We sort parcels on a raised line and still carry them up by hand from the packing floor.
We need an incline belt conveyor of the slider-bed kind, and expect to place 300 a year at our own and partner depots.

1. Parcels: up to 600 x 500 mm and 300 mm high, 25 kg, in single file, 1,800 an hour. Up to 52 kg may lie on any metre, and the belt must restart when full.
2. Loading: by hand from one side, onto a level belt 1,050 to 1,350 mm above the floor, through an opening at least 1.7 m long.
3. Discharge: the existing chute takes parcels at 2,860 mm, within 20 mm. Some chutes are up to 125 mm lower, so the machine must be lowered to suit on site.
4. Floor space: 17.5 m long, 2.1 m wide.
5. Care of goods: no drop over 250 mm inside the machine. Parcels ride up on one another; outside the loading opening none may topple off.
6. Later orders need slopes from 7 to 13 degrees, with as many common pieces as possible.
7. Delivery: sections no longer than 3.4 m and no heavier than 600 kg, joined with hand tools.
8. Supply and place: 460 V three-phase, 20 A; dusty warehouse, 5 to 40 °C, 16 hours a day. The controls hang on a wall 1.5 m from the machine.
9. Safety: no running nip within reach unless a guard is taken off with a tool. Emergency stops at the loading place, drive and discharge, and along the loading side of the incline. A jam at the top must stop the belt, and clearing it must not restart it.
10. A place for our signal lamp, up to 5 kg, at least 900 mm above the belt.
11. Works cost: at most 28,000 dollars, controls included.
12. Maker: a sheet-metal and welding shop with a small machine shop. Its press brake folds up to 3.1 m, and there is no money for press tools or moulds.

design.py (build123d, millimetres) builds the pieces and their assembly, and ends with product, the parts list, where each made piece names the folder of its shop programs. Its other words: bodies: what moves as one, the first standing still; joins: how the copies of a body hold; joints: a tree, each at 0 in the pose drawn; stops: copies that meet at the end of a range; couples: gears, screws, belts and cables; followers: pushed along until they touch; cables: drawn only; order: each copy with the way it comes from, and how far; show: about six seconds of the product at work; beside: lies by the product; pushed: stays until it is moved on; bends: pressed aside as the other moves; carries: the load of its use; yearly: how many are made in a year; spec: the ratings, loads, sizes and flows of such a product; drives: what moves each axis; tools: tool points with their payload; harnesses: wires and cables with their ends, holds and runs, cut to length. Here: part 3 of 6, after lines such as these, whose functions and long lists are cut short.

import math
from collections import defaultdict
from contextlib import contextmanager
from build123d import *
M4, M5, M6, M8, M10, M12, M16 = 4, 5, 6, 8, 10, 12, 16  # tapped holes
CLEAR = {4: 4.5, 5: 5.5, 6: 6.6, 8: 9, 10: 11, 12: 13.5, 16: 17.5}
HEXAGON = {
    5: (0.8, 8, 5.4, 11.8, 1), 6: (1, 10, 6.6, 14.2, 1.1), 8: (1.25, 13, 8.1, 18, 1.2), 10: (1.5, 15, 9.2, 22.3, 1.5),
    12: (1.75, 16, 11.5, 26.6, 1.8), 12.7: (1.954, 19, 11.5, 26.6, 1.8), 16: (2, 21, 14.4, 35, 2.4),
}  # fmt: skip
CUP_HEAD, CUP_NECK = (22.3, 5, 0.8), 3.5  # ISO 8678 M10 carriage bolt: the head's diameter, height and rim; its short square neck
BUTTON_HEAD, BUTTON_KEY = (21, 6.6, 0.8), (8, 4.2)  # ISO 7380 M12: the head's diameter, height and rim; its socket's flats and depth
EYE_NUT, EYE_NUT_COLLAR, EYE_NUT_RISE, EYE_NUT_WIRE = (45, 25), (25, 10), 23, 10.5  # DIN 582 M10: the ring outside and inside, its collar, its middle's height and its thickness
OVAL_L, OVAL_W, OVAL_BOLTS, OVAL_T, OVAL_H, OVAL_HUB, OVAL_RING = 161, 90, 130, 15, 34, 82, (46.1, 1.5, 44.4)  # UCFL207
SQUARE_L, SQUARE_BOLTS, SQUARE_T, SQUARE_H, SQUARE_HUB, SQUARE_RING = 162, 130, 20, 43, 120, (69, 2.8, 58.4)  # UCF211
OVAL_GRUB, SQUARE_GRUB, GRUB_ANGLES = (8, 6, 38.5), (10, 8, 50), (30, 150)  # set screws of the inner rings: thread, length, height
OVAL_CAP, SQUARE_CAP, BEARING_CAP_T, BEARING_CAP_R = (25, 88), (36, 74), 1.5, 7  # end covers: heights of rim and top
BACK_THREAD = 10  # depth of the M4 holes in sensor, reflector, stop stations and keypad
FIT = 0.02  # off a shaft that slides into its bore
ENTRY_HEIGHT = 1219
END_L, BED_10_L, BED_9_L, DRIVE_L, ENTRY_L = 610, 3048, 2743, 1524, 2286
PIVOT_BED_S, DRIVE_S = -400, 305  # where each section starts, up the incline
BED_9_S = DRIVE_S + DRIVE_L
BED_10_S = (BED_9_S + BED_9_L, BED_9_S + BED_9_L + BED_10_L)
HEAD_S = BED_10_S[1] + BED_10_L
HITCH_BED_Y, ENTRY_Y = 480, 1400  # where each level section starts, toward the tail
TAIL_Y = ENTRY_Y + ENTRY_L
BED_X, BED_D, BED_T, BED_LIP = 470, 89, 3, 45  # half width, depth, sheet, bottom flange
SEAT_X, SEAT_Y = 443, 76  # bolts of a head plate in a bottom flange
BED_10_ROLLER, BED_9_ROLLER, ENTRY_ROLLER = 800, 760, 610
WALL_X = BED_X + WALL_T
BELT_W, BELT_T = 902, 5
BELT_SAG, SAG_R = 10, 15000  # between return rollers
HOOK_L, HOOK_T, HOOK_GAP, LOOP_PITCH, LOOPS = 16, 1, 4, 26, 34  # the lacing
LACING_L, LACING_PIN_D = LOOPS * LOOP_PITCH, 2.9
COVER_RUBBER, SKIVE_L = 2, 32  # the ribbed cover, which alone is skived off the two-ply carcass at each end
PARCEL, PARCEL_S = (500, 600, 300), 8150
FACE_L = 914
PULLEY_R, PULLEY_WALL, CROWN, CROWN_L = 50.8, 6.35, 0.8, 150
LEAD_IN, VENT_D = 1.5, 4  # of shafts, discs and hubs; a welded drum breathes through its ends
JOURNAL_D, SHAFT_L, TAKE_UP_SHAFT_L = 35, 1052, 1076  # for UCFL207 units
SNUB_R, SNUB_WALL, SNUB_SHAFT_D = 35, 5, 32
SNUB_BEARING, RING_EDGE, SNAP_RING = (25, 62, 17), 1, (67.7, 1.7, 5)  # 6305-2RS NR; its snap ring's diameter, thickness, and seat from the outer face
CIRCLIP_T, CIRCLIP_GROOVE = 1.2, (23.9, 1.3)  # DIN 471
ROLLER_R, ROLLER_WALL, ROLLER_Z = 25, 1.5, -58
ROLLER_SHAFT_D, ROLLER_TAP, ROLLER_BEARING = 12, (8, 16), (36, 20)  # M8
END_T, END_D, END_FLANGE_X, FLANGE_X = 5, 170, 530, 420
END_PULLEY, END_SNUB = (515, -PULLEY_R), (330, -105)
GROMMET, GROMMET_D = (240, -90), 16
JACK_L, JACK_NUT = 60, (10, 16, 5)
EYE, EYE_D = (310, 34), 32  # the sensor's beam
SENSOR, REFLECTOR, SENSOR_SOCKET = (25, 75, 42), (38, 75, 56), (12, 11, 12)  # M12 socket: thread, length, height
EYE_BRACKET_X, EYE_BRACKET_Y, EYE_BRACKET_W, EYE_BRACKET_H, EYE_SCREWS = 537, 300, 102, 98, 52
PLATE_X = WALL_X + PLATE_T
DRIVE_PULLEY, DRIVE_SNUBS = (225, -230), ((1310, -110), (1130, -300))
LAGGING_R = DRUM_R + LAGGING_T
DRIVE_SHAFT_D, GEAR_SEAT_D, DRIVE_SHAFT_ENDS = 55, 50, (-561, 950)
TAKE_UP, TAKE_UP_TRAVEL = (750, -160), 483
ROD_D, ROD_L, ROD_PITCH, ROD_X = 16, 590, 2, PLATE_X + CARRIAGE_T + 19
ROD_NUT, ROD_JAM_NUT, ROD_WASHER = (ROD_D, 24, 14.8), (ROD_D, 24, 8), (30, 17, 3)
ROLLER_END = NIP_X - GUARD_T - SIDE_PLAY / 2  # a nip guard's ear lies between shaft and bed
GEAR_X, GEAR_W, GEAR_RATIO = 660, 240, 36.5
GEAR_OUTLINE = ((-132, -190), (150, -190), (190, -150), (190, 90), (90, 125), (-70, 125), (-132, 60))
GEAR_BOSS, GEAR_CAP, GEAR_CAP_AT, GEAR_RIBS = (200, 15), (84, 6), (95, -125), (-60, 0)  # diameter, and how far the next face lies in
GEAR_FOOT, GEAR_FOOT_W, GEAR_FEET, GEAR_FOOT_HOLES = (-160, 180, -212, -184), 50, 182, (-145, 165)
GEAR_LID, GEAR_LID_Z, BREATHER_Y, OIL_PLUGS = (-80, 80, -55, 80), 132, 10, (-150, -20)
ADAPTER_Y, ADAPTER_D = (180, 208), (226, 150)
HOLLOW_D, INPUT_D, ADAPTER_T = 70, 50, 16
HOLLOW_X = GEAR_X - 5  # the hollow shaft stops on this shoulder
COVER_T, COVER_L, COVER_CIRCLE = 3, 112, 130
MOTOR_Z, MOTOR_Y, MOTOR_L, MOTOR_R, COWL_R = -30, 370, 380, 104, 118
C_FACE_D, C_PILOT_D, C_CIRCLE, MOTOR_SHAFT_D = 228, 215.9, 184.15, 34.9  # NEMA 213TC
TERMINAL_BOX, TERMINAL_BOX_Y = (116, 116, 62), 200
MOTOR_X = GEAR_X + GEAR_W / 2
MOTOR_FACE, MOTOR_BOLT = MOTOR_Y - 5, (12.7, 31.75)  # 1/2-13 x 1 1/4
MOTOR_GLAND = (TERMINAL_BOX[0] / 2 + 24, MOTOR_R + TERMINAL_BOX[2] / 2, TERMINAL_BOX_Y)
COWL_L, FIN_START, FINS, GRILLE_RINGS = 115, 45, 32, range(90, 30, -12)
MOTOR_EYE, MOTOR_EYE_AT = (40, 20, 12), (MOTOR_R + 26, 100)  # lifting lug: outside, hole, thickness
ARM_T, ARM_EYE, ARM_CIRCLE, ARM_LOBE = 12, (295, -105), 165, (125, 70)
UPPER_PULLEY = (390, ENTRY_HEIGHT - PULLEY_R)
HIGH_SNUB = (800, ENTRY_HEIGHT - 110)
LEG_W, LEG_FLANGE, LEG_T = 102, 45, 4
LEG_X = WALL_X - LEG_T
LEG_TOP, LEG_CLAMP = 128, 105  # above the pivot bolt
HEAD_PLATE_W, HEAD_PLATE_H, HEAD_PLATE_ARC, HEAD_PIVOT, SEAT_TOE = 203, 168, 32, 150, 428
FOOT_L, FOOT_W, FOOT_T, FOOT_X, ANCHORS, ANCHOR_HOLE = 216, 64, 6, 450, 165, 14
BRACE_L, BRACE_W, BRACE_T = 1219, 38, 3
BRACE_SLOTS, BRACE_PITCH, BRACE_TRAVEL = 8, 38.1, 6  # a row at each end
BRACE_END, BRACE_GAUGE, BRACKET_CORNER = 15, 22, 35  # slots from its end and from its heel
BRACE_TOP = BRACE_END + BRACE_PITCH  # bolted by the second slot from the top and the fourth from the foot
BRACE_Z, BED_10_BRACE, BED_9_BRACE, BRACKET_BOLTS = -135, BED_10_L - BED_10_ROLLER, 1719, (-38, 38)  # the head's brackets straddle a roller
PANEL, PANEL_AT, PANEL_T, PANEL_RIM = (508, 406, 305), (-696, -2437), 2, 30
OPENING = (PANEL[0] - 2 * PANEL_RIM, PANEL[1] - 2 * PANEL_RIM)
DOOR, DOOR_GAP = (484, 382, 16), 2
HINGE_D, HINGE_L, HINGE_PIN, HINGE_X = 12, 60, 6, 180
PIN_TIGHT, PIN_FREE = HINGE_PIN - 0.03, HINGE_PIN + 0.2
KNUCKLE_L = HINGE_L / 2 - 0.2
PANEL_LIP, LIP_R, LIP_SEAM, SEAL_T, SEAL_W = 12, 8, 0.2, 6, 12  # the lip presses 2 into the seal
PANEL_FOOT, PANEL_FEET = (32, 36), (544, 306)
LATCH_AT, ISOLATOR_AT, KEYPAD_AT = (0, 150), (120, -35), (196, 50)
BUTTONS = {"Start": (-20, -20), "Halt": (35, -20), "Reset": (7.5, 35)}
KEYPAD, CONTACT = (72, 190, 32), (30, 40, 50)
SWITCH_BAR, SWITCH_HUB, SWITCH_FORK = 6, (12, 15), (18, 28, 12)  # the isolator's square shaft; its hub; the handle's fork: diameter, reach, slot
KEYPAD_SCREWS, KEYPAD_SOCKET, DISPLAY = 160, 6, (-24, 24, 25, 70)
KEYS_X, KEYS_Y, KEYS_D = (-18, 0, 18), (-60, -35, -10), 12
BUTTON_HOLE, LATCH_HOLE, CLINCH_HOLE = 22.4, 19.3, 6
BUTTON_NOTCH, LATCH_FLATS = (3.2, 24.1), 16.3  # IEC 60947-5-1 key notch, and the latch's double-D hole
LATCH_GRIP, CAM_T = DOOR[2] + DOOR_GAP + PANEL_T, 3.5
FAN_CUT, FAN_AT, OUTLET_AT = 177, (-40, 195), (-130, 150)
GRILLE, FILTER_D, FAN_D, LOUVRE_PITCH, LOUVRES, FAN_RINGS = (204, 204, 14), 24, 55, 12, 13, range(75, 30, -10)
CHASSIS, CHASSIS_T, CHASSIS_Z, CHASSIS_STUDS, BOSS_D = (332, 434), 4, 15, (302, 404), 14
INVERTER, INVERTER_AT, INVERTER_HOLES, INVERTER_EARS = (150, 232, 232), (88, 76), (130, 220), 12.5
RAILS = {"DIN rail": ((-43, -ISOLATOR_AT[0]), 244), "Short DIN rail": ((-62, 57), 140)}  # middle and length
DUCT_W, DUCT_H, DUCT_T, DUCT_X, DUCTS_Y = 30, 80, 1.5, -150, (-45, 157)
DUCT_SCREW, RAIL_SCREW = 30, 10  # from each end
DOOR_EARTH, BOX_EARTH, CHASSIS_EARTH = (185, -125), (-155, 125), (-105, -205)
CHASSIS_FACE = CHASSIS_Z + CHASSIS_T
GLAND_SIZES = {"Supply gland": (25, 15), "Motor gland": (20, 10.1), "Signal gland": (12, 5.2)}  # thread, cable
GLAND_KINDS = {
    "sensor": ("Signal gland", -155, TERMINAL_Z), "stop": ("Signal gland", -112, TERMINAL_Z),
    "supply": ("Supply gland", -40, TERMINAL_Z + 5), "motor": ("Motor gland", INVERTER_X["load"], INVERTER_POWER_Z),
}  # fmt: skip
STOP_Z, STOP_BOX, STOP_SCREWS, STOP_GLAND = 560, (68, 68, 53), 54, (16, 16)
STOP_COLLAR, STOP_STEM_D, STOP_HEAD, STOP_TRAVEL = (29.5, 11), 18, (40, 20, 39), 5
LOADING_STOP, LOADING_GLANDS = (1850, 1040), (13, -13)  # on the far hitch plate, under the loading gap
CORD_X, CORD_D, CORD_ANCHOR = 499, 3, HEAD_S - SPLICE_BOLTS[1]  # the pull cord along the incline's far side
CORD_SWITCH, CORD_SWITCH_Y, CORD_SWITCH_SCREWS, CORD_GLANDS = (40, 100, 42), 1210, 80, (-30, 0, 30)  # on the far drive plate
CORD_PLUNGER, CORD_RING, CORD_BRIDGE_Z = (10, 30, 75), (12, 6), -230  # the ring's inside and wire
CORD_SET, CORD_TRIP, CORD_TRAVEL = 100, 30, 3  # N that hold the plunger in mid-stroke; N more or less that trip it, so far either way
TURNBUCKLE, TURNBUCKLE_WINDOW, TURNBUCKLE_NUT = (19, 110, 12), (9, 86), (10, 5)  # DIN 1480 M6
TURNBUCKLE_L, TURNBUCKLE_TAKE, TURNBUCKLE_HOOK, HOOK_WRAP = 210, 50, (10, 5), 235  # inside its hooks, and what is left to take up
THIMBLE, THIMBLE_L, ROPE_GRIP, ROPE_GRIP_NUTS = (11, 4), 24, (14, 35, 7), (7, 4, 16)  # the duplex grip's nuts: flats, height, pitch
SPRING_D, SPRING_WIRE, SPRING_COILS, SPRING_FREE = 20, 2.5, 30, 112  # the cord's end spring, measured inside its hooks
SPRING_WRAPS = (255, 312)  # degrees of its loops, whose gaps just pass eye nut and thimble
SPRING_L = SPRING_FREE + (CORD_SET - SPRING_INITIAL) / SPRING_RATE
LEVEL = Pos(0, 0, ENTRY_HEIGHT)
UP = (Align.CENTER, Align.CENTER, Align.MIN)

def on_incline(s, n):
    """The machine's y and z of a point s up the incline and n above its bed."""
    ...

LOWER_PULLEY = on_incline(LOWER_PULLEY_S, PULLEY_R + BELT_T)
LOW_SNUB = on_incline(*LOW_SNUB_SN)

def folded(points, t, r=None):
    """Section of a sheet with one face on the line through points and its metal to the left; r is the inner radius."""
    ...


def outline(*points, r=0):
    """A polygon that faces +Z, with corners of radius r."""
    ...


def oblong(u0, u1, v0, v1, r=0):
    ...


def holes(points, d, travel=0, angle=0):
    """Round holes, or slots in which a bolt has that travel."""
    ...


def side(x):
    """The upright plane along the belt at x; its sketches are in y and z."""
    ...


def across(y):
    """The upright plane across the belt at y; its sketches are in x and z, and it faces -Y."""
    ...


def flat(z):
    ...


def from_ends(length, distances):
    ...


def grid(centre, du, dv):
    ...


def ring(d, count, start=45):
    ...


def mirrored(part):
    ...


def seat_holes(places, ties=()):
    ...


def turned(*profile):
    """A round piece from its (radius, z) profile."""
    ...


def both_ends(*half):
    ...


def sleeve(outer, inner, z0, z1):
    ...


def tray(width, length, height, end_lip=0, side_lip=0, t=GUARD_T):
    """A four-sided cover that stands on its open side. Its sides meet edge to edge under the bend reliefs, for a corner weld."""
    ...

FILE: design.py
def make_foot():
    with BuildPart() as foot:
        with BuildSketch():
            RectangleRounded(FOOT_W, FOOT_L, 6)
            with GridLocations(0, ANCHORS, 1, 2):
                Circle(ANCHOR_HOLE / 2, mode=Mode.SUBTRACT)
        extrude(amount=FOOT_T)
    return foot.part


def make_head_plate():
    half, shoulder, top = HEAD_PLATE_W / 2, HEAD_PLATE_ARC - HEAD_PLATE_H, -2 * LEG_T
    with BuildPart() as plate:
        with BuildSketch(side(LEG_X)):
            with BuildLine():
                Polyline((half, shoulder), (half, top), (-half, top), (-half, shoulder))
                ThreePointArc((-half, shoulder), (0, -HEAD_PLATE_H), (half, shoulder))
            make_face()
            with Locations(*[(0, k * LEG_CLAMP / 2 - HEAD_PIVOT) for k in range(3)]):
                Circle(CLEAR[10] / 2, mode=Mode.SUBTRACT)
        extrude(amount=LEG_T)
        extrude(across(0) * folded([(WALL_X, 2 * top), (WALL_X, 0), (SEAT_TOE, 0)], LEG_T), half, both=True)
        extrude(seat_holes([0]), -LEG_T, mode=Mode.SUBTRACT)
    return plate.part


def make_near_knee_brace():
    section = folded([(LEG_X, BRACE_W - BRACE_GAUGE), (LEG_X, -BRACE_GAUGE), (LEG_X + BRACE_W, -BRACE_GAUGE)], BRACE_T)
    slots = from_ends(BRACE_L, [BRACE_END + k * BRACE_PITCH for k in range(BRACE_SLOTS)])
    with BuildPart() as brace:
        extrude(across(-BRACE_TOP) * section, -BRACE_L)
        extrude(side(LEG_X) * holes([(y - BRACE_TOP, 0) for y in slots], CLEAR[10], BRACE_TRAVEL), BRACE_T, mode=Mode.SUBTRACT)
    return brace.part


def make_far_knee_brace():
    return mirrored(make_near_knee_brace())


def make_brace_bracket():
    eye = BRACE_Z + BED_D
    with BuildPart() as bracket:
        extrude(across(0) * folded([(LEG_X, eye - BRACE_GAUGE), (LEG_X, 0), (SEAT_TOE, 0)], LEG_T), LEG_W / 2, both=True)
        chamfer(bracket.edges().filter_by(Axis.X).group_by(Axis.Z)[0], BRACKET_CORNER)
        extrude(holes([(SEAT_X, y) for y in BRACKET_BOLTS], CLEAR[10]), -LEG_T, mode=Mode.SUBTRACT)
        extrude(side(LEG_X) * holes([(0, eye)], CLEAR[10]), -LEG_T, mode=Mode.SUBTRACT)
    return bracket.part


# ---------------------------------------------------------------- control panel


# Width, height, depth, height of the nose, depth of the shoulder and terminals in a row
RAIL_DEVICES = {
    "End stop": (6, 44, 30, 30, 22, 0),
    "Isolator body": (35, 68, 56, 45, 44, 3),
    "Jam timer": (17.5, 90, 76, 45, 66, 3),
    "Safety relay": (22.5, 100, 115, 80, 95, 4),
    "Power supply": (40, 125, 113, 110, 100, 3),
    "Control breaker": (35.6, 85, 68, 45, 44, 2),
    "Breaker": (53.4, 85, 68, 45, 44, 3),
    "Terminal strip": (24.8, 47.7, 42, 33.4, 31.5, 4),
    "Earth block": (31, 47.7, 42, 33.4, 31.5, 5),
    "Fuse terminal": (8, 47.7, 58, 33.4, 31.5, 1),
    "Bridged block": (25.2, 47.7, 42, 33.4, 31.5, 6),
}
# What sits on each rail, from the left: its mark in the circuit and its piece. The earth block parts 24 V from mains.
RAIL_ROWS = (
    {
        "E1": "End stop", "sensor": "Terminal strip", "stop": "Terminal strip", "minus": "Bridged block", "PE": "Earth block",
        "Q0": "Isolator body", "Q1": "Breaker", "Q2": "Control breaker", "E2": "End stop",
    },
    {"E3": "End stop", "F1": "Fuse terminal", "plus": "Bridged block", "K2": "Safety relay", "K3": "Jam timer", "G1": "Power supply", "E4": "End stop"},
)  # fmt: skip


def rail_places(row, middle):
    """Side by side about the rail's middle, or so that the isolator lies behind its handle; the power supply has air on both sides."""
    widths = [RAIL_DEVICES[name][0] + 10 * (name == "Power supply") for name in row.values()]
    along = {mark: sum(widths[:k]) + widths[k] / 2 for k, mark in enumerate(row)}
    start = ISOLATOR_AT[1] - along["Q0"] if "Q0" in row else middle[0] - sum(widths) / 2
    return {mark: (start + x, middle[1]) for mark, x in along.items()}


ON_RAIL = {mark: at for row, (middle, _) in zip(RAIL_ROWS, RAILS.values()) for mark, at in rail_places(row, middle).items()}


def vent_cut(play=0):
    half = FAN_CUT / 2 - play
    return oblong(-half, half, -half, half, r=2)


def make_panel_box():
    """Back and long sides, with four feet for a wall."""
    (x, y), top, (foot_l, foot_w) = (size / 2 for size in PANEL[:2]), PANEL[2], PANEL_FOOT
    with BuildPart() as box:
        extrude(side(0) * folded([(-y, top), (-y, 0), (y, 0), (y, top)], PANEL_T), x, both=True)
        fillet(box.edges().filter_by(Axis.Y).group_by(Axis.Z)[-1], 2 * PANEL_T)
        with BuildSketch():
            with GridLocations(0, PANEL_FEET[1], 1, 2):
                RectangleRounded(PANEL[0] + 2 * foot_l, foot_w, 5)
            with GridLocations(*PANEL_FEET, 2, 2):
                Circle(CLEAR[10] / 2, mode=Mode.SUBTRACT)
        extrude(amount=PANEL_T)
        extrude(across(y) * Pos(OUTLET_AT) * vent_cut(), PANEL_T, mode=Mode.SUBTRACT)
    return box.part


def make_panel_front():
    """Front and ends; it lies between the long sides and is seam-welded all round."""
    (x, y), top = (size / 2 for size in PANEL[:2]), PANEL[2]
    with BuildPart() as front:
        extrude(across(0) * folded([(x, PANEL_T), (x, top), (-x, top), (-x, PANEL_T)], PANEL_T), y - PANEL_T, both=True)
        fillet(front.edges().filter_by(Axis.X).group_by(Axis.Z)[0], PANEL_T)
        with BuildSketch(flat(top)):
            RectangleRounded(*OPENING, LIP_R)
        extrude(amount=-PANEL_T, mode=Mode.SUBTRACT)
        extrude(side(x) * Pos(FAN_AT) * vent_cut(), -PANEL_T, mode=Mode.SUBTRACT)
        extrude(side(x) * holes([BOX_EARTH], CLINCH_HOLE), -PANEL_T, mode=Mode.SUBTRACT)
        for kind, at, z in GLAND_KINDS.values():
            extrude(side(x) * holes([(at, CHASSIS_FACE + z)], GLAND_SIZES[kind][0] + 0.4), -PANEL_T, mode=Mode.SUBTRACT)
    return front.part


def make_panel_lip():
    """A strip that is bent round the opening and welded in; the door's seal lies on its edge."""
    with BuildPart() as lip:
        with BuildSketch(flat(-PANEL_T)):
            RectangleRounded(*OPENING, LIP_R)
            offset(amount=-PANEL_T, mode=Mode.SUBTRACT)
            add(oblong(-LIP_SEAM / 2, LIP_SEAM / 2, -PANEL[1], 0), mode=Mode.SUBTRACT)
        extrude(amount=PANEL_T + PANEL_LIP)
    return lip.part


def barrel_key(play=0):
    """Keeps a 22 mm device from turning in the door."""
    width, over = BUTTON_NOTCH
    return oblong(BUTTON_HOLE / 2 - over + play, -BUTTON_HOLE / 4, play - width / 2, width / 2 - play)


def double_d(d, flats):
    with BuildSketch() as shape:
        Circle(d / 2)
        Rectangle(flats, d, mode=Mode.INTERSECT)
    return shape.sketch


def make_panel_door():
    keyed = [ISOLATOR_AT, *BUTTONS.values()]
    cuts = [holes([KEYPAD_AT, *keyed], BUTTON_HOLE), *[Pos(at) * barrel_key() for at in keyed]]
    with BuildPart() as door:
        add(tray(*DOOR, t=PANEL_T))
        for cut in (*cuts, Pos(LATCH_AT) * double_d(LATCH_HOLE, LATCH_FLATS), holes(grid(KEYPAD_AT, 0, KEYPAD_SCREWS), CLEAR[4])):
            extrude(flat(DOOR[2]) * cut, -PANEL_T, mode=Mode.SUBTRACT)
    return door.part


def make_door_seal():
    length, width = (size - PANEL_T for size in OPENING)
    with BuildPart() as seal:
        with BuildSketch():
            RectangleRounded(length + SEAL_W, width + SEAL_W, 4)
            RectangleRounded(length - SEAL_W, width - SEAL_W, 2, mode=Mode.SUBTRACT)
        extrude(amount=SEAL_T)
    return seal.part


def make_box_knuckle():
    return sleeve(HINGE_D, PIN_TIGHT, 0, KNUCKLE_L)


def make_door_knuckle():
    return sleeve(HINGE_D, PIN_FREE, 0, KNUCKLE_L)


def make_chassis_boss():
    return sleeve(BOSS_D, M6, PANEL_T, CHASSIS_Z)


# Each duct: where it lies on the chassis plate, and from where to where along its own X
DUCTS = {
    "Lower duct": (Pos(0, DUCTS_Y[0]), DUCT_X - DUCT_W / 2, -50),
    "Upper duct": (Pos(0, DUCTS_Y[1]), DUCT_X - DUCT_W / 2, 0),
    "Side duct": (Pos(DUCT_X, 0) * Rot(0, 0, 90), DUCTS_Y[0] + DUCT_W / 2 + 2, DUCTS_Y[1] - DUCT_W / 2 - 2),
}
DUCT_SCREWS = [tuple((place * Pos(x, 0)).position)[:2] for place, start, end in DUCTS.values() for x in (start + DUCT_SCREW, end - DUCT_SCREW)]
RAIL_SCREWS = [p for middle, length in RAILS.values() for p in grid(middle, length - 2 * RAIL_SCREW, 0)]


def make_chassis_plate():
    with BuildPart() as plate:
        with BuildSketch():
            RectangleRounded(*CHASSIS, 5)
        extrude(amount=CHASSIS_T)
        extrude(holes(grid((0, 0), *CHASSIS_STUDS), CLEAR[6]), CHASSIS_T, mode=Mode.SUBTRACT)
        extrude(holes([*grid(INVERTER_AT, *INVERTER_HOLES), *RAIL_SCREWS, *DUCT_SCREWS], M4), CHASSIS_T, mode=Mode.SUBTRACT)
        extrude(holes([CHASSIS_EARTH], CLINCH_HOLE), CHASSIS_T, mode=Mode.SUBTRACT)
    return plate.part


# ---------------------------------------------------------------- bought: fasteners and bearings


def hexagon(flats, height):
    with BuildPart() as head:
        with BuildSketch():
            RegularPolygon(flats / 2, 6, major_radius=False)
        extrude(amount=height)
    return head.part


def make_flange_bolt(d, length):
    pitch, flats, height, flange, edge = HEXAGON[d]
    with BuildPart() as bolt:
        add(turned((0, -length), (d / 2, -length), (d / 2, 0), (flange / 2, 0), (flange / 2, edge), (0, edge)))
        add(hexagon(flats, height))
    return bolt.part


def make_flange_nut(d):
    pitch, flats, height, flange, edge = HEXAGON[d]
    with BuildPart() as nut:
        add(hexagon(max(flats, 1.5 * d), d))
        Cylinder(flange / 2, edge, align=UP)
        Cylinder(d / 2, d, align=UP, mode=Mode.SUBTRACT)
    return nut.part


def domed(head, shank, length):
    d, height, rim = head
    with BuildPart() as blank:
        with BuildSketch(Plane.XZ):
            with BuildLine():
                Polyline((0, height), (0, -length), (shank / 2, -length), (shank / 2, 0), (d / 2, 0), (d / 2, rim))
                TangentArc((0, height), (d / 2, rim), tangent=(1, 0))
            make_face()
        revolve(axis=Axis.Z)
    return blank.part

def make_carriage_bolt(length):
    with BuildPart() as bolt:
        add(domed(CUP_HEAD, M10, length))
        with BuildSketch():
            RectangleRounded(M10 + 0.2, M10 + 0.2, 1)
        extrude(amount=-CUP_NECK)
    return bolt.part


def make_button_screw(length):
    with BuildPart() as screw:
        add(domed(BUTTON_HEAD, M12, length))
        with Locations((0, 0, BUTTON_HEAD[1] - BUTTON_KEY[1])):
            add(hexagon(*BUTTON_KEY), mode=Mode.SUBTRACT)
    return screw.part


def make_eye_nut():
    """The cord passes along Y."""
    (outer, inner), (collar, height) = EYE_NUT, EYE_NUT_COLLAR
    with BuildPart() as nut:
        Cylinder(collar / 2, height - 1, align=UP)
        with Locations(Pos(0, 0, EYE_NUT_RISE) * Rot(90, 0, 0)):
            Torus((outer + inner) / 4, EYE_NUT_WIRE / 2)
        Cylinder(M10 / 2, 2 * height, align=UP, mode=Mode.SUBTRACT)
    return nut.part


def make_hexagon_nut(d, flats, height):
    with BuildPart() as nut:
        add(hexagon(flats, height))
        Cylinder(d / 2, height, align=UP, mode=Mode.SUBTRACT)
    return nut.part


def make_jack_screw():
    with BuildPart() as screw:
        add(hexagon(16, 6.4))
        add(sleeve(10, 0, -JACK_L, 0))
    return screw.part


def make_take_up_rod():
    return sleeve(ROD_D, 0, -ROD_L, 0)


def make_rod_washer():
    return sleeve(*ROD_WASHER[:2], 0, ROD_WASHER[2])


def make_pan_screw(length):
    with BuildPart() as screw:
        add(turned((0, -length), (2, -length), (2, 0), (4, 0), (4, 1.4), (2.45, 3.1), (0, 3.1)))
        with Locations((0, 0, 3.1)):
            Box(4, 0.8, 3, mode=Mode.SUBTRACT)
            Box(0.8, 4, 3, mode=Mode.SUBTRACT)
    return screw.part


def make_oval_bearing_housing():
    ear, bolt = (OVAL_L - OVAL_BOLTS) / 2, OVAL_BOLTS / 2
    lean = math.asin((OVAL_W / 2 - ear) / bolt)
    flank = [(OVAL_W / 2 * math.cos(lean), OVAL_W / 2 * math.sin(lean)), (ear * math.cos(lean), bolt + ear * math.sin(lean))]
    with BuildPart() as housing:
        with BuildSketch():
            Circle(OVAL_W / 2)
            add(outline(*both_ends(*flank, *[(-x, y) for x, y in flank[::-1]])))
            with GridLocations(0, OVAL_BOLTS, 1, 2):
                Circle(ear)
                Circle(8, mode=Mode.SUBTRACT)
        extrude(amount=OVAL_T)
        Cylinder(OVAL_HUB / 2, OVAL_H, align=UP)
        with Locations(Pos(0, 0, OVAL_T + 5) * Rot(0, 0, -50) * Rot(0, 90, 0)):
            Cylinder(3, OVAL_HUB / 2 + 10, align=UP)  # grease nipple
        Cylinder(OVAL_RING[0] / 2 + 0.05, OVAL_H, align=UP, mode=Mode.SUBTRACT)
    return housing.part


def grub_seats(bore, grub):
    """Where the top faces of a ring's set screws lie when their tips bear on the shaft."""
    _, length, z = grub
    return [Rot(0, 0, turn) * Pos((bore - FIT) / 2 + length, 0, z) * Rot(0, 90, 0) for turn in GRUB_ANGLES]


def inner_ring(sizes, bore, grub):
    with BuildPart() as inner:
        add(sleeve(sizes[0], bore, *sizes[1:]))
        with Locations(*grub_seats(bore, grub)):
            Cylinder(grub[0] / 2, 3 * grub[1], mode=Mode.SUBTRACT)
    return inner.part


def make_set_screw(d, length):
    with BuildPart() as screw:
        add(sleeve(d, 0, -length, 0))
        with Locations((0, 0, -length / 2)):
            add(hexagon(d / 2, length), mode=Mode.SUBTRACT)
    return screw.part


def make_oval_bearing_ring():
    return inner_ring(OVAL_RING, JOURNAL_D, OVAL_GRUB)


def bearing_cap(hub, rim, top):
    """A drawn cup with a sunk face, pressed over a housing's hub."""
    r, t, inner = hub / 2 - FIT, BEARING_CAP_T, BEARING_CAP_R - BEARING_CAP_T
    with BuildPart() as cap:
        add(sleeve(2 * (r + t), 0, rim, top))
        fillet(cap.edges().sort_by(Axis.Z)[-1], BEARING_CAP_R)
        add(turned((0, 0), (r, 0), (r, top - BEARING_CAP_R), (r - inner, top - t), (0.8 * r, top - t), (0.75 * r, top - 2 * t), (0, top - 2 * t)), mode=Mode.SUBTRACT)
        add(turned((0, top - t), (0.75 * r, top - t), (0.8 * r, top), (0, top)), mode=Mode.SUBTRACT)
    return cap.part


def make_bearing_cap():
    return bearing_cap(OVAL_HUB, *OVAL_CAP)


def make_drive_bearing_cap():
    return bearing_cap(SQUARE_HUB, *SQUARE_CAP)


def make_drive_bearing_housing():
    with BuildPart() as housing:
        with BuildSketch():
            RectangleRounded(SQUARE_L, SQUARE_L, (SQUARE_L - SQUARE_BOLTS) / 2)
            with GridLocations(SQUARE_BOLTS, SQUARE_BOLTS, 2, 2):
                Circle(9.5, mode=Mode.SUBTRACT)
        extrude(amount=SQUARE_T)
        Cylinder(SQUARE_HUB / 2, SQUARE_H, align=UP)
        extrude(across(0) * holes([(0, SQUARE_T + 12)], 6), SQUARE_HUB / 2 + 10)  # grease nipple
        Cylinder(SQUARE_RING[0] / 2 + 0.05, SQUARE_H, align=UP, mode=Mode.SUBTRACT)
    return housing.part


def make_drive_bearing_ring():
    return inner_ring(SQUARE_RING, DRIVE_SHAFT_D, SQUARE_GRUB)


def bearing_ring(outer, inner, seat):
    with BuildPart() as race:
        add(sleeve(outer, inner, 0, SNUB_BEARING[2]))
        chamfer(race.edges().filter_by(GeomType.CIRCLE).filter_by(lambda edge: math.isclose(2 * edge.radius, seat)), RING_EDGE)
    return race.part


def make_snub_inner_ring():
    return bearing_ring(36.8, SNUB_BEARING[0], SNUB_BEARING[0])


def make_snub_outer_ring():
    (_, outer, width), (d, t, seat) = SNUB_BEARING, SNAP_RING
    with BuildPart() as race:
        add(bearing_ring(outer, 36.9, outer))
        add(sleeve(d, outer - t, width - seat, width - seat + t))
    return race.part


def make_circlip():
    bore, lugs = CIRCLIP_GROOVE[0] / 2, [(-4.1, -13.6), (4.1, -13.6)]
    with BuildPart() as clip:
        with BuildSketch():
            add(holes([(0, 0.6)], 2 * bore + 4.8))
            add(holes(lugs, 4.4))
            Circle(bore, mode=Mode.SUBTRACT)
            add(oblong(-2.1, 2.1, -2 * bore, 0), mode=Mode.SUBTRACT)
            add(holes(lugs, 2), mode=Mode.SUBTRACT)
        extrude(amount=CIRCLIP_T)
    return clip.part


def make_return_roller_shaft():
    (d, deep), r = ROLLER_TAP, ROLLER_SHAFT_D / 2
    return turned(*both_ends((0, ROLLER_END - deep), (d / 2, ROLLER_END - deep), (d / 2, ROLLER_END), (r, ROLLER_END)))


def make_return_roller_tube():
    end, wall, bore, (nose, deep) = FACE_L / 2, ROLLER_R - ROLLER_WALL, ROLLER_SHAFT_D / 2 + 0.1, ROLLER_BEARING
    bearing = [(wall, end - deep), (bore, end - deep), (bore, ROLLER_END - 1), (nose / 2, ROLLER_END - 1), (nose / 2, end)]
    return turned(*both_ends(*bearing, (ROLLER_R - 2, end), (ROLLER_R, end - 2)))


# ---------------------------------------------------------------- bought: belt

INCLINE_ROLLERS = [s + y for s, length, roller in ((BED_9_S, BED_9_L, BED_9_ROLLER), *[(s, BED_10_L, BED_10_ROLLER) for s in BED_10_S]) for y in from_ends(length, [roller])]
ENTRY_ROLLERS = [ENTRY_Y + y for y in from_ends(ENTRY_L, [ENTRY_ROLLER])]
SAGS = [((a + b) / 2, ROLLER_Z + ROLLER_R + BELT_T - BELT_SAG + SAG_R, SAG_R) for a, b in zip(INCLINE_ROLLERS, INCLINE_ROLLERS[1:])]
RETURN_RUN = sorted([*[(s, ROLLER_Z, -ROLLER_R) for s in INCLINE_ROLLERS], *SAGS], reverse=True)
# The wheels in the order in which the belt meets them; a negative radius where its ribbed side touches
BELT_PATH = [
    ((TAIL_Y + END_PULLEY[0], ENTRY_HEIGHT + END_PULLEY[1]), PULLEY_R),
    (UPPER_PULLEY, PULLEY_R),
    (LOWER_PULLEY, -PULLEY_R),
    (on_incline(HEAD_S + END_PULLEY[0], END_PULLEY[1]), PULLEY_R),
    (on_incline(HEAD_S + END_SNUB[0], END_SNUB[1]), -SNUB_R),
    *[(on_incline(s, n), r) for s, n, r in RETURN_RUN],
    *[(on_incline(DRIVE_S + y, z), r) for (y, z), r in zip((*DRIVE_SNUBS, DRIVE_PULLEY, TAKE_UP), (-SNUB_R, SNUB_R, LAGGING_R, -PULLEY_R))],
    (LOW_SNUB, SNUB_R),
    (HIGH_SNUB, -SNUB_R),
    *[((y, ENTRY_HEIGHT + ROLLER_Z), -ROLLER_R) for y in ENTRY_ROLLERS],
    ((TAIL_Y + END_SNUB[0], ENTRY_HEIGHT + END_SNUB[1]), -SNUB_R),
]


def belt_loop(out):
    """The area inside the belt's bare side (out = 0) or its ribbed side (out = BELT_T)."""
    wheels = [(Vector(centre), out + (r if r > 0 else r - BELT_T)) for centre, r in BELT_PATH]
    spans = list(zip(wheels, [*wheels[1:], wheels[0]]))
    headings = [math.atan2((b - a).Y, (b - a).X) - math.asin((rb - ra) / (b - a).length) for (a, ra), (b, rb) in spans]

    def touch(wheel, heading):
        return wheel[0] + Vector(math.sin(heading), -math.cos(heading)) * wheel[1]

    with BuildSketch() as loop:
        with BuildLine():
            for k, (wheel, following) in enumerate(spans):
                arrives, leaves = headings[k - 1], headings[k]
                wrap = (leaves - arrives) % math.copysign(math.tau, wheel[1])
                ThreePointArc(touch(wheel, arrives), touch(wheel, arrives + wrap / 2), touch(wheel, leaves))
                Line(touch(wheel, leaves), touch(following, leaves))
        make_face()
    return loop.sketch


LACING = LEVEL * Pos(0, ENTRY_Y + ENTRY_L / 2, BELT_T / 2)


def hook_section():
    """The loop is about the pin; the teeth that go on through the carcass are drawn as a ridge."""
    with BuildSketch() as hook:
        Circle(BELT_T / 2)
        add(oblong(0, HOOK_L, -BELT_T / 2, BELT_T / 2))
        Circle(BELT_T / 2 - HOOK_T, mode=Mode.SUBTRACT)
        add(oblong(0, HOOK_L - HOOK_T, HOOK_T - BELT_T / 2, BELT_T / 2 - HOOK_T), mode=Mode.SUBTRACT)
        add(oblong(0, HOOK_L, -HOOK_T / 2, HOOK_T / 2), mode=Mode.SUBTRACT)
    return hook.sketch


def belt_end():
    """What a belt end lacks: its cover is skived away, and the whole carcass rises into the middle of the lacing."""
    top = BELT_T / 2
    with BuildSketch() as cut:
        add(hook_section())
        add(outline((HOOK_L, top), (HOOK_L, top - HOOK_T), (SKIVE_L, top - COVER_RUBBER), (SKIVE_L + COVER_RUBBER, top)))
        add(outline((HOOK_L, -top), (HOOK_L, HOOK_T - top), (SKIVE_L, -top)))
    return cut.sketch


def make_belt():
    with BuildPart() as belt:  # its fine lengthwise ribs are left out
        extrude(side(0) * belt_loop(BELT_T), BELT_W / 2, both=True)
        extrude(side(0) * belt_loop(0), BELT_W / 2, both=True, mode=Mode.SUBTRACT)
        # The margins beside the lacing are drawn uncut
        for turn, cut in ((HERE, oblong(-HOOK_GAP, HOOK_GAP, -BELT_T, BELT_T)), (HERE, belt_end()), (ABOUT, belt_end())):
            extrude(LACING * turn * (side(0) * cut), LACING_L / 2, both=True, mode=Mode.SUBTRACT)
    return belt.part


def make_lacing_hooks():
    """One row; the other is turned about, and meshes with it."""
    with BuildPart() as row:
        extrude(side(0) * hook_section(), LACING_L / 2, both=True)
        with Locations((LOOP_PITCH / 4, 0)):
            with GridLocations(LOOP_PITCH, 0, LOOPS, 1):
                Box(LOOP_PITCH / 2 + 0.4, 2 * HOOK_GAP, 2 * BELT_T, mode=Mode.SUBTRACT)
    return row.part


def make_lacing_pin():
    return sleeve(LACING_PIN_D, 0, -LACING_L / 2, LACING_L / 2)


def make_parcel():
    with BuildPart() as parcel:
        Box(*PARCEL, align=UP)
    return parcel.part


# ---------------------------------------------------------------- bought: gearmotor

COVER_SCREWS = ring(COVER_CIRCLE, 4)


def make_gearbox_case():
    axis, outer, (back, floor), (sole, top) = [(MOTOR_X, MOTOR_Z)], GEAR_X + GEAR_W, GEAR_OUTLINE[0], GEAR_FOOT[2:]
    steps = (*ADAPTER_Y, MOTOR_Y - ADAPTER_T, MOTOR_Y)
    with BuildPart() as case:
        extrude(side(GEAR_X + GEAR_BOSS[1]) * outline(*GEAR_OUTLINE, r=24), GEAR_W - 2 * GEAR_BOSS[1])
        fillet(case.faces().filter_by(Axis.X).edges(), 10)
        extrude(side(GEAR_X) * holes([(0, 0)], GEAR_BOSS[0]), GEAR_W)
        for raised in (holes([GEAR_CAP_AT], GEAR_CAP[0]), *[oblong(y - 7, y + 7, floor, -HOLLOW_D) for y in GEAR_RIBS]):
            extrude(side(GEAR_X + GEAR_CAP[1]) * raised, GEAR_W - 2 * GEAR_CAP[1])
        for x in (MOTOR_X - GEAR_FEET / 2, MOTOR_X + GEAR_FEET / 2):
            extrude(side(x - GEAR_FOOT_W / 2) * oblong(*GEAR_FOOT, r=6), GEAR_FOOT_W)
            extrude(flat(sole) * holes([(x, y) for y in GEAR_FOOT_HOLES], 18), top - sole, mode=Mode.SUBTRACT)
        extrude(flat(GEAR_LID_Z) * Pos(MOTOR_X, 0) * oblong(*GEAR_LID, r=14), -12)
        extrude(flat(GEAR_LID_Z) * holes([(MOTOR_X, BREATHER_Y)], 22), 18)
        extrude(across(back) * holes([(MOTOR_X, z) for z in OIL_PLUGS], 24), 8)
        for d, y0, y1 in zip((*ADAPTER_D, C_FACE_D), steps, steps[1:]):  # motor adapter
            extrude(across(y0) * holes(axis, d), y0 - y1)
        extrude(side(GEAR_X) * holes([(0, 0)], HOLLOW_D + 0.2), GEAR_W, mode=Mode.SUBTRACT)
        extrude(side(GEAR_X) * holes(ring(ARM_CIRCLE, 4), 12), 22, mode=Mode.SUBTRACT)
        extrude(side(outer) * holes(COVER_SCREWS, 6), -12, mode=Mode.SUBTRACT)
        extrude(across(MOTOR_Y) * holes(axis, INPUT_D + 0.2), MOTOR_Y - 20, mode=Mode.SUBTRACT)
        extrude(across(MOTOR_Y) * holes(axis, C_PILOT_D + 0.1), 5, mode=Mode.SUBTRACT)
        extrude(across(MOTOR_Y) * Pos(*axis[0]) * holes(ring(C_CIRCLE, 4), 14), ADAPTER_T, mode=Mode.SUBTRACT)
    return case.part


def make_gearbox_output():
    """Hollow shaft with its shrink disc, as tightened."""
    bore, r, disc, end = GEAR_SEAT_D / 2 - FIT, HOLLOW_D / 2, GEAR_X + GEAR_W + 12, DRIVE_SHAFT_ENDS[1]
    return turned((bore, HOLLOW_X + LEAD_IN), (bore + LEAD_IN, HOLLOW_X), (r, HOLLOW_X), (r, disc), (50, disc), (50, end), (bore, end))


def make_gearbox_cover():
    z0, z1 = GEAR_X + GEAR_W, GEAR_X + GEAR_W + COVER_L
    with BuildPart() as cover:
        add(turned((54, z0), (74, z0), (74, z0 + COVER_T), (56, z0 + COVER_T), (54, z1 - 6), (48, z1), (0, z1), (0, z1 - 2), (47, z1 - 2), (52, z1 - 7)))
        extrude(flat(z0) * holes(COVER_SCREWS, CLEAR[6]), COVER_T, mode=Mode.SUBTRACT)
    return cover.part


def motor_stub(play):
    """The keyed shaft end, ahead of the C face."""
    with BuildPart() as stub:
        add(sleeve(MOTOR_SHAFT_D + play, 0, -79 - 20 * play, 0))
        extrude(flat(-79) * oblong(-4 - play / 2, 4 + play / 2, 0, MOTOR_SHAFT_D / 2 + 3.5 + play), 79)
    return stub.part


def make_gearbox_input():
    with BuildPart() as quill:
        add(sleeve(INPUT_D, 0, HOLLOW_D / 2 + 0.5 - MOTOR_FACE, -3))
        add(motor_stub(0.04), mode=Mode.SUBTRACT)
    return quill.part


def make_motor_shaft():
    with BuildPart() as shaft:
        add(motor_stub(0))
        add(sleeve(40, 0, 0, MOTOR_L - 40))
    return shaft.part


def make_motor_case():
    cowl, (box_w, box_l, box_h) = MOTOR_L - COWL_L, TERMINAL_BOX
    shield = [(C_PILOT_D / 2, 0), (C_PILOT_D / 2, 6.4), (C_FACE_D / 2, 6.4), (C_FACE_D / 2, 28), (MOTOR_R, 40)]
    with BuildPart() as motor:
        add(turned((0, 0), *shield, (MOTOR_R, cowl), (COWL_R, cowl), (COWL_R, MOTOR_L), (0, MOTOR_L)))
        fillet(motor.edges().sort_by(Axis.Z)[-1], 22)
        with BuildSketch(flat(FIN_START)):
            with PolarLocations(MOTOR_R + 4, FINS):
                Rectangle(16, 4)
        extrude(amount=cowl - FIN_START)
        with BuildSketch(flat(MOTOR_L)):  # fan grille
            for r in GRILLE_RINGS:
                Circle(r)
                Circle(r - 8, mode=Mode.SUBTRACT)
            for turn in (45, 135):
                Rectangle(2 * COWL_R, 6, rotation=turn, mode=Mode.SUBTRACT)
        extrude(amount=-14, mode=Mode.SUBTRACT)
        for grow, y0, y1 in ((0, MOTOR_R - 22, MOTOR_R + box_h - 8), (3, MOTOR_R + box_h - 8, MOTOR_R + box_h)):  # terminal box and lid
            extrude(across(y0) * Pos(0, TERMINAL_BOX_Y) * oblong(-box_w / 2 - grow, box_w / 2 + grow, -box_l / 2 - grow, box_l / 2 + grow, r=10), y0 - y1)
        extrude(side(0) * holes([MOTOR_GLAND[1:]], 24), MOTOR_GLAND[0])
        extrude(side(0) * holes([(MOTOR_R, MOTOR_EYE_AT[1])], MOTOR_EYE[0], 2 * (MOTOR_EYE_AT[0] - MOTOR_R)), MOTOR_EYE[2] / 2, both=True)
        extrude(side(0) * holes([MOTOR_EYE_AT], MOTOR_EYE[1]), MOTOR_EYE[2] / 2, both=True, mode=Mode.SUBTRACT)
        Cylinder(20.1, MOTOR_L - 39.9, align=UP, mode=Mode.SUBTRACT)
        extrude(holes(ring(C_CIRCLE, 4), 12.7), 22, mode=Mode.SUBTRACT)  # 1/2-13
    return motor.part


# ---------------------------------------------------------------- bought: electrics and panel fittings


def tapped_block(size, screws, r):
    """A housing that stands on Z = 0, with two M4 holes in its back."""
    with BuildPart() as block:
        Box(*size, align=UP)
        fillet(block.edges().filter_by(Axis.Z), r)
        chamfer(block.edges().group_by(Axis.Z)[-1], r / 2)
        extrude(holes(grid((0, 0), 0, screws), M4), BACK_THREAD, mode=Mode.SUBTRACT)
    return block.part


def make_sensor():
    with BuildPart() as sensor:
        add(tapped_block(SENSOR, EYE_SCREWS, 3))
        extrude(flat(SENSOR[2]) * holes([(0, EYE[0] - EYE_BRACKET_Y)], 18), 6)  # lens
        extrude(across(SENSOR[1] / 2) * holes([(0, SENSOR_SOCKET[2])], SENSOR_SOCKET[0]), -SENSOR_SOCKET[1])
    return sensor.part


def make_reflector():
    return tapped_block(REFLECTOR, EYE_SCREWS, 3)


def make_keypad():
    with BuildPart() as keypad:
        add(tapped_block(KEYPAD, KEYPAD_SCREWS, 12))
        extrude(flat(KEYPAD[2]) * oblong(*DISPLAY, r=2), -1, mode=Mode.SUBTRACT)
        extrude(flat(KEYPAD[2]) * holes([(x, y) for x in KEYS_X for y in KEYS_Y], KEYS_D), 1)
        add(sleeve(22, 0, -KEYPAD_SOCKET, 0))  # RJ45
    return keypad.part


def stop_box(glands):
    top, (gland_d, gland_l), (collar_d, collar_h) = STOP_BOX[2], STOP_GLAND, STOP_COLLAR
    with BuildPart() as station:
        add(tapped_block(STOP_BOX, STOP_SCREWS, 5))
        add(sleeve(collar_d, STOP_STEM_D + 0.3, top, top + collar_h))
        extrude(holes([(x, 0) for x in glands], gland_d), -gland_l)  # rear glands
    return station.part


def make_side_stop_station():
    return stop_box([0])


def make_loading_stop_station():
    return stop_box(LOADING_GLANDS)


def make_stop_station():
    """The same box with its second gland below."""
    with BuildPart() as station:
        add(stop_box([0]))
        extrude(across(-STOP_BOX[1] / 2) * holes([(0, STOP_BOX[2] / 2)], STOP_GLAND[0]), STOP_GLAND[1])
    return station.part


def make_stop_button():
    stem, head, (foot, under, top) = STOP_STEM_D / 2, STOP_HEAD[0] / 2, (STOP_BOX[2] + z for z in (STOP_TRAVEL, *STOP_HEAD[1:]))
    with BuildPart() as button:
        add(turned((0, foot), (stem, foot), (stem, under), (head, under), (head, top), (0, top)))
        fillet(button.edges().sort_by(Axis.Z)[-1], 9)
    return button.part


def make_cord_switch():
    (d, foot, _), rise = CORD_PLUNGER, CORD_X - PLATE_X
    with BuildPart() as switch:
        add(tapped_block(CORD_SWITCH, CORD_SWITCH_SCREWS, 4))
        extrude(side(-CORD_SWITCH[0] / 2) * holes([(y, STOP_GLAND[0] / 2 + 3) for y in CORD_GLANDS], STOP_GLAND[0]), -STOP_GLAND[1])
        extrude(flat(CORD_SWITCH[2]) * holes([(0, 0)], 22), 12)  # the knob that unlatches it
        extrude(across(foot - CORD_TRAVEL) * holes([(0, rise)], d + 0.2), -CORD_SWITCH[1], mode=Mode.SUBTRACT)
    return switch.part


def make_cord_plunger():
    """In mid-stroke, where the set cord holds it against the switch's own spring."""
    (d, foot, eye), (inside, wire), rise = CORD_PLUNGER, CORD_RING, CORD_X - PLATE_X
    with BuildPart() as plunger:
        extrude(across(foot) * holes([(0, rise)], d), foot - eye + inside / 2 + 2)
        with Locations((0, eye, rise)):
            Torus((inside + wire) / 2, wire / 2)
    return plunger.part


def hooks(length, inside, wire, wraps=(HOOK_WRAP, HOOK_WRAP)):
    """A pair of hooks in the XY plane that bear at Y = 0 and at Y = length."""
    with BuildPart() as pair:
        for end, wrap in zip((Pos(0, inside / 2), Pos(0, length - inside / 2) * ABOUT), wraps):
            revolve(end * (side(0) * holes([((inside + wire) / 2, 0)], wire)), Axis(end.position, (0, 0, 1)), wrap)
    return pair.part


def make_cord_turnbuckle():
    """As set and locked; body, hook bolts and lock nuts are drawn as one."""
    (inside, wire), middle = TURNBUCKLE_HOOK, TURNBUCKLE_L / 2
    with BuildPart() as buckle:
        extrude(across(middle) * holes([(0, 0)], M6), middle - inside - 1, both=True)
        add(hooks(TURNBUCKLE_L, inside, wire))
        with BuildSketch(Plane((0, middle, 0))):
            RectangleRounded(*TURNBUCKLE[:2], 3)
            RectangleRounded(*TURNBUCKLE_WINDOW, 1, mode=Mode.SUBTRACT)
        extrude(amount=TURNBUCKLE[2] / 2, both=True)
        extrude(across(middle) * holes([(0, 0)], CLEAR[6]), TURNBUCKLE_TAKE / 2, both=True, mode=Mode.SUBTRACT)
        with Locations(*[Pos(0, middle + end * TURNBUCKLE[1] / 2) * Rot(-90 * end, 0, 0) for end in SIDES]):
            add(hexagon(*TURNBUCKLE_NUT))
    return buckle.part


def make_rope_grip():
    """The thimble bears at Y = 0, and the cord leaves along Y; the cord's bight and tail are left out."""
    (inside, wire), (width, length, t), (flats, height, pitch) = THIMBLE, ROPE_GRIP, ROPE_GRIP_NUTS
    with BuildPart() as grip:
        with BuildSketch(Plane((0, (THIMBLE_L - wire / 2) / 2, 0))):
            SlotOverall(THIMBLE_L + 1.5 * wire, inside + 2 * wire, rotation=90)
            offset(amount=-wire, mode=Mode.SUBTRACT)
        extrude(amount=wire / 2, both=True)
        fillet(grip.faces().filter_by(Axis.Z).edges(), wire / 2 - 0.1)
        extrude(oblong(-width / 2, width / 2, THIMBLE_L, THIMBLE_L + length, r=2), t / 2, both=True)
        with Locations(*[(*p, t / 2) for p in grid((0, THIMBLE_L + length / 2), 0, pitch)]):
            add(hexagon(flats, height))
    return grip.part


def make_cord_spring():
    """Stretched to the cord's set tension; its coils are drawn as a tube of that one length."""
    inside = SPRING_D - 2 * SPRING_WIRE
    half = SPRING_L / 2 - inside - SPRING_WIRE / 2
    with BuildPart() as spring:
        extrude(across(SPRING_L / 2) * holes([(0, 0)], SPRING_D), half, both=True)
        add(hooks(SPRING_L, inside, SPRING_WIRE, SPRING_WRAPS))
        with BuildSketch(across(SPRING_L / 2)):
            Circle(inside / 2)
            Rectangle(SPRING_D, SPRING_WIRE + 0.5, mode=Mode.SUBTRACT)  # each end turn crosses to its hook
        extrude(amount=half, both=True, mode=Mode.SUBTRACT)
        extrude(across(SPRING_L / 2) * holes([(0, 0)], inside), half - SPRING_WIRE, both=True, mode=Mode.SUBTRACT)
    return spring.part


def make_isolator_plate():
    with BuildPart() as plate:
        extrude(oblong(-32, 32, -32, 32, r=4), 6)
        add(sleeve(22, 0, -14, 0))
        extrude(barrel_key(0.1), 0.2 - PANEL_T)
        Cylinder(4.1, 40, mode=Mode.SUBTRACT)
    return plate.part


def make_isolator_handle():
    """Its fork takes the switch's shaft as the door shuts; the catch that then locks the door while it is on is left out."""
    (d, reach, slot), half = SWITCH_FORK, SWITCH_BAR / 2 + 0.1
    with BuildPart() as handle:
        add(turned((0, -reach), (d / 2, -reach), (d / 2, -14.1), (4, -14.1), (4, 6.1), (28, 6.1), (26, 18), (0, 18)))
        extrude(flat(18) * holes([(0, 0)], 14, 44, 90), 20)
        mouth = [(half + 2, -reach), (half, 3 - reach), (half, slot - reach)]
        extrude(across(0) * outline(*mouth, *[(-x, z) for x, z in mouth[::-1]]), d, both=True, mode=Mode.SUBTRACT)
    return handle.part


SWITCH_TOP = RAIL_DEVICES["Isolator body"][2] + 5.5


def make_isolator_body():
    with BuildPart() as switch:
        add(make_rail_device("Isolator body"))
        add(sleeve(SWITCH_HUB[0] + 0.1, 0, SWITCH_TOP - SWITCH_HUB[1], SWITCH_TOP), mode=Mode.SUBTRACT)
    return switch.part


def make_isolator_shaft():
    (_, reach, slot), half = SWITCH_FORK, SWITCH_BAR / 2
    tip = PANEL[2] + DOOR_GAP + DOOR[2] - reach + slot - CHASSIS_FACE - 4
    with BuildPart() as shaft:
        add(sleeve(SWITCH_HUB[0], 0, SWITCH_TOP - SWITCH_HUB[1], SWITCH_TOP + SWITCH_HUB[1]))
        extrude(flat(SWITCH_TOP) * oblong(-half, half, -half, half), tip - SWITCH_TOP)
        chamfer(shaft.edges().group_by(Axis.Z)[-1], 1)
    return shaft.part


def make_button_barrel():
    with BuildPart() as barrel:
        add(turned((0, -14), (11, -14), (11, 0), (14.75, 0), (14.75, 9), (12.5, 11), (11.4, 11), (11.4, 1), (0, 1)))
        extrude(barrel_key(0.1), 0.2 - PANEL_T)
    return barrel.part


def make_button_cap():
    return sleeve(22.5, 0, 5, 14)


def make_button_block():
    """Screws onto a 22 mm barrel behind the door."""
    width, length, depth = CONTACT
    with BuildPart() as block:
        extrude(flat(-PANEL_T) * oblong(-width / 2, width / 2, -length / 2, length / 2, r=3), -depth)
        add(sleeve(22, 0, -15, 0), mode=Mode.SUBTRACT)
    return block.part


def make_latch_barrel():
    with BuildPart() as barrel:
        add(turned((0, 0), (12.5, 0), (11.5, 3), (0, 3)))
        extrude(double_d(LATCH_HOLE - 0.3, LATCH_FLATS - 0.3), -17)
        Cylinder(6.6, 40, mode=Mode.SUBTRACT)
    return barrel.part


def make_latch_plug():
    with BuildPart() as plug:
        add(sleeve(13, 0, -LATCH_GRIP, 3))
        extrude(flat(-LATCH_GRIP) * oblong(-4, 4, -4, 4), -2)
        extrude(flat(-LATCH_GRIP - 2) * holes([(0, 0)], 4), 10, mode=Mode.SUBTRACT)
        extrude(flat(3) * oblong(-1, 1, -5, 5), -2.5, mode=Mode.SUBTRACT)
    return plug.part


def make_latch_cam():
    with BuildPart() as cam:
        extrude(flat(-LATCH_GRIP) * holes([(0, 13)], 19, 26, 90), -CAM_T)
        for sign in (-1, 1):  # ramps that draw the door down on its seal
            ramp = outline((sign * 2, -LATCH_GRIP), (sign * 10, -LATCH_GRIP), (sign * 10, -LATCH_GRIP - 2.8))
            extrude(across(12) * ramp, -30, mode=Mode.SUBTRACT)
        extrude(flat(-LATCH_GRIP) * oblong(-4.05, 4.05, -4.05, 4.05), -2, mode=Mode.SUBTRACT)
        extrude(flat(-LATCH_GRIP) * holes([(0, 0)], CLEAR[4]), -CAM_T, mode=Mode.SUBTRACT)
    return cam.part


def make_grommet():
    r = GROMMET_D / 2
    return turned(*both_ends((2.6, END_T / 2 + 2), (r + 1.5, END_T / 2 + 2), (r + 1.5, END_T / 2), (r, END_T / 2)))


def make_hinge_pin():
    return sleeve(HINGE_PIN, 0, 0, HINGE_L)


def make_gland(thread, cable):
    r = thread / 2
    with BuildPart() as gland:
        add(hexagon(thread + 4, thread - 4))
        add(turned((0, -9), (r, -9), (r, 0), (r + 1, 0), (r + 1, thread), (cable / 2 + 1.5, thread + 5), (0, thread + 5)))
        Cylinder(cable / 2, 4 * thread, mode=Mode.SUBTRACT)
    return gland.part


def make_outlet_filter():
    with BuildPart() as grille:
        Box(*GRILLE, align=UP)
        chamfer(grille.edges().group_by(Axis.Z)[-1], 5)
        extrude(vent_cut(0.3), -FILTER_D)
        extrude(flat(-PANEL_T) * oblong(-FAN_CUT / 2 - 0.5, FAN_CUT / 2 + 0.5, -10, 10), -3)  # catches
        with GridLocations(0, LOUVRE_PITCH, 1, LOUVRES):
            Box(FAN_CUT - 12, 7, 50, mode=Mode.SUBTRACT)
    return grille.part


def make_filter_fan():
    with BuildPart() as fan:
        add(make_outlet_filter())
        with BuildSketch(flat(-FILTER_D)):  # casing, finger guard and hub
            for r in FAN_RINGS:
                Circle(r)
                Circle(r - 2.5, mode=Mode.SUBTRACT)
            Circle(27)
            for turn in (45, 135):
                Rectangle(147, 6, rotation=turn)
        extrude(amount=-FAN_D)
    return fan.part


def make_inverter():
    width, height, depth = INVERTER
    with BuildPart() as inverter:
        Box(width, height, 3, align=UP)
        Box(width, height - 2 * INVERTER_EARS, depth, align=UP)
        with Locations((0, 0, 5)):
            with GridLocations(width / 15, 0, 14, 1):
                Box(width / 20, height, 72, align=UP, mode=Mode.SUBTRACT)  # heat sink
        extrude(flat(depth) * oblong(-35, 35, 5, 85, r=3), -2, mode=Mode.SUBTRACT)
        extrude(holes(grid((0, 0), *INVERTER_HOLES), 5), 3, mode=Mode.SUBTRACT)
    return inverter.part


def make_din_rail(name):
    length = RAILS[name][1]
    with BuildPart() as rail:  # 35 x 7.5
        extrude(side(0) * folded([(-17.5, 6.5), (-13.5, 6.5), (-13.5, 0), (13.5, 0), (13.5, 6.5), (17.5, 6.5)], 1, 0.5), length / 2, both=True)
        extrude(holes(grid((0, 0), length - 2 * RAIL_SCREW, 0), CLEAR[4]), 1, mode=Mode.SUBTRACT)
    return rail.part


def make_rail_device(name):
    width, height, depth, nose, shoulder, ways = RAIL_DEVICES[name]
    with BuildPart() as device:
        Box(width, height, shoulder + 5.5, align=UP)
        Box(width, nose, depth + 5.5, align=UP)
        Box(width, 33.6, 5.5, align=UP, mode=Mode.SUBTRACT)
        with Locations((0, 0, 4.5)):
            Box(width, 35.2, 1, align=UP, mode=Mode.SUBTRACT)
        if ways:
            with BuildSketch(flat(shoulder + 5.5)):  # over the terminal screws
                with GridLocations(width / ways, (height + nose) / 2, ways, 2):
                    Circle(min(3, width / ways / 3))
            extrude(amount=-4, mode=Mode.SUBTRACT)
        if name.lower().endswith("breaker"):
            extrude(flat(depth + 5.5) * oblong(3 - width / 2, width / 2 - 3, 2, 9, r=2), 8)  # toggle
    return device.part

def make_duct(name):
    """Slotted wiring duct; fingers are broken out where a bundle or another duct comes in."""
    (_, start, end), half = DUCTS[name], DUCT_W / 2
    with BuildPart() as duct:
        extrude(side(start) * oblong(-half, half, 0, DUCT_H), end - start)
        extrude(side(start) * oblong(-half - 0.6, half + 0.6, DUCT_H - 2, DUCT_H), end - start)  # beads for the cover
        extrude(side(start) * oblong(DUCT_T - half, half - DUCT_T, DUCT_T, DUCT_H), end - start, mode=Mode.SUBTRACT)
        extrude(holes([(start + DUCT_SCREW, 0), (end - DUCT_SCREW, 0)], CLEAR[4]), DUCT_T, mode=Mode.SUBTRACT)
        for sign in (-1, 1):
            gates = GATES[name, sign]
            slots = [(x, 4) for x in range(round(start) + 10, round(end) - 5, 12) if all(abs(x - at) > width / 2 + 6 for at, width in gates)]
            with BuildSketch(across(0)):
                for x, width in (*gates, *slots):
                    add(oblong(x - width / 2, x + width / 2, 6, DUCT_H))
            extrude(amount=-sign * DUCT_W, mode=Mode.SUBTRACT)
    return duct.part
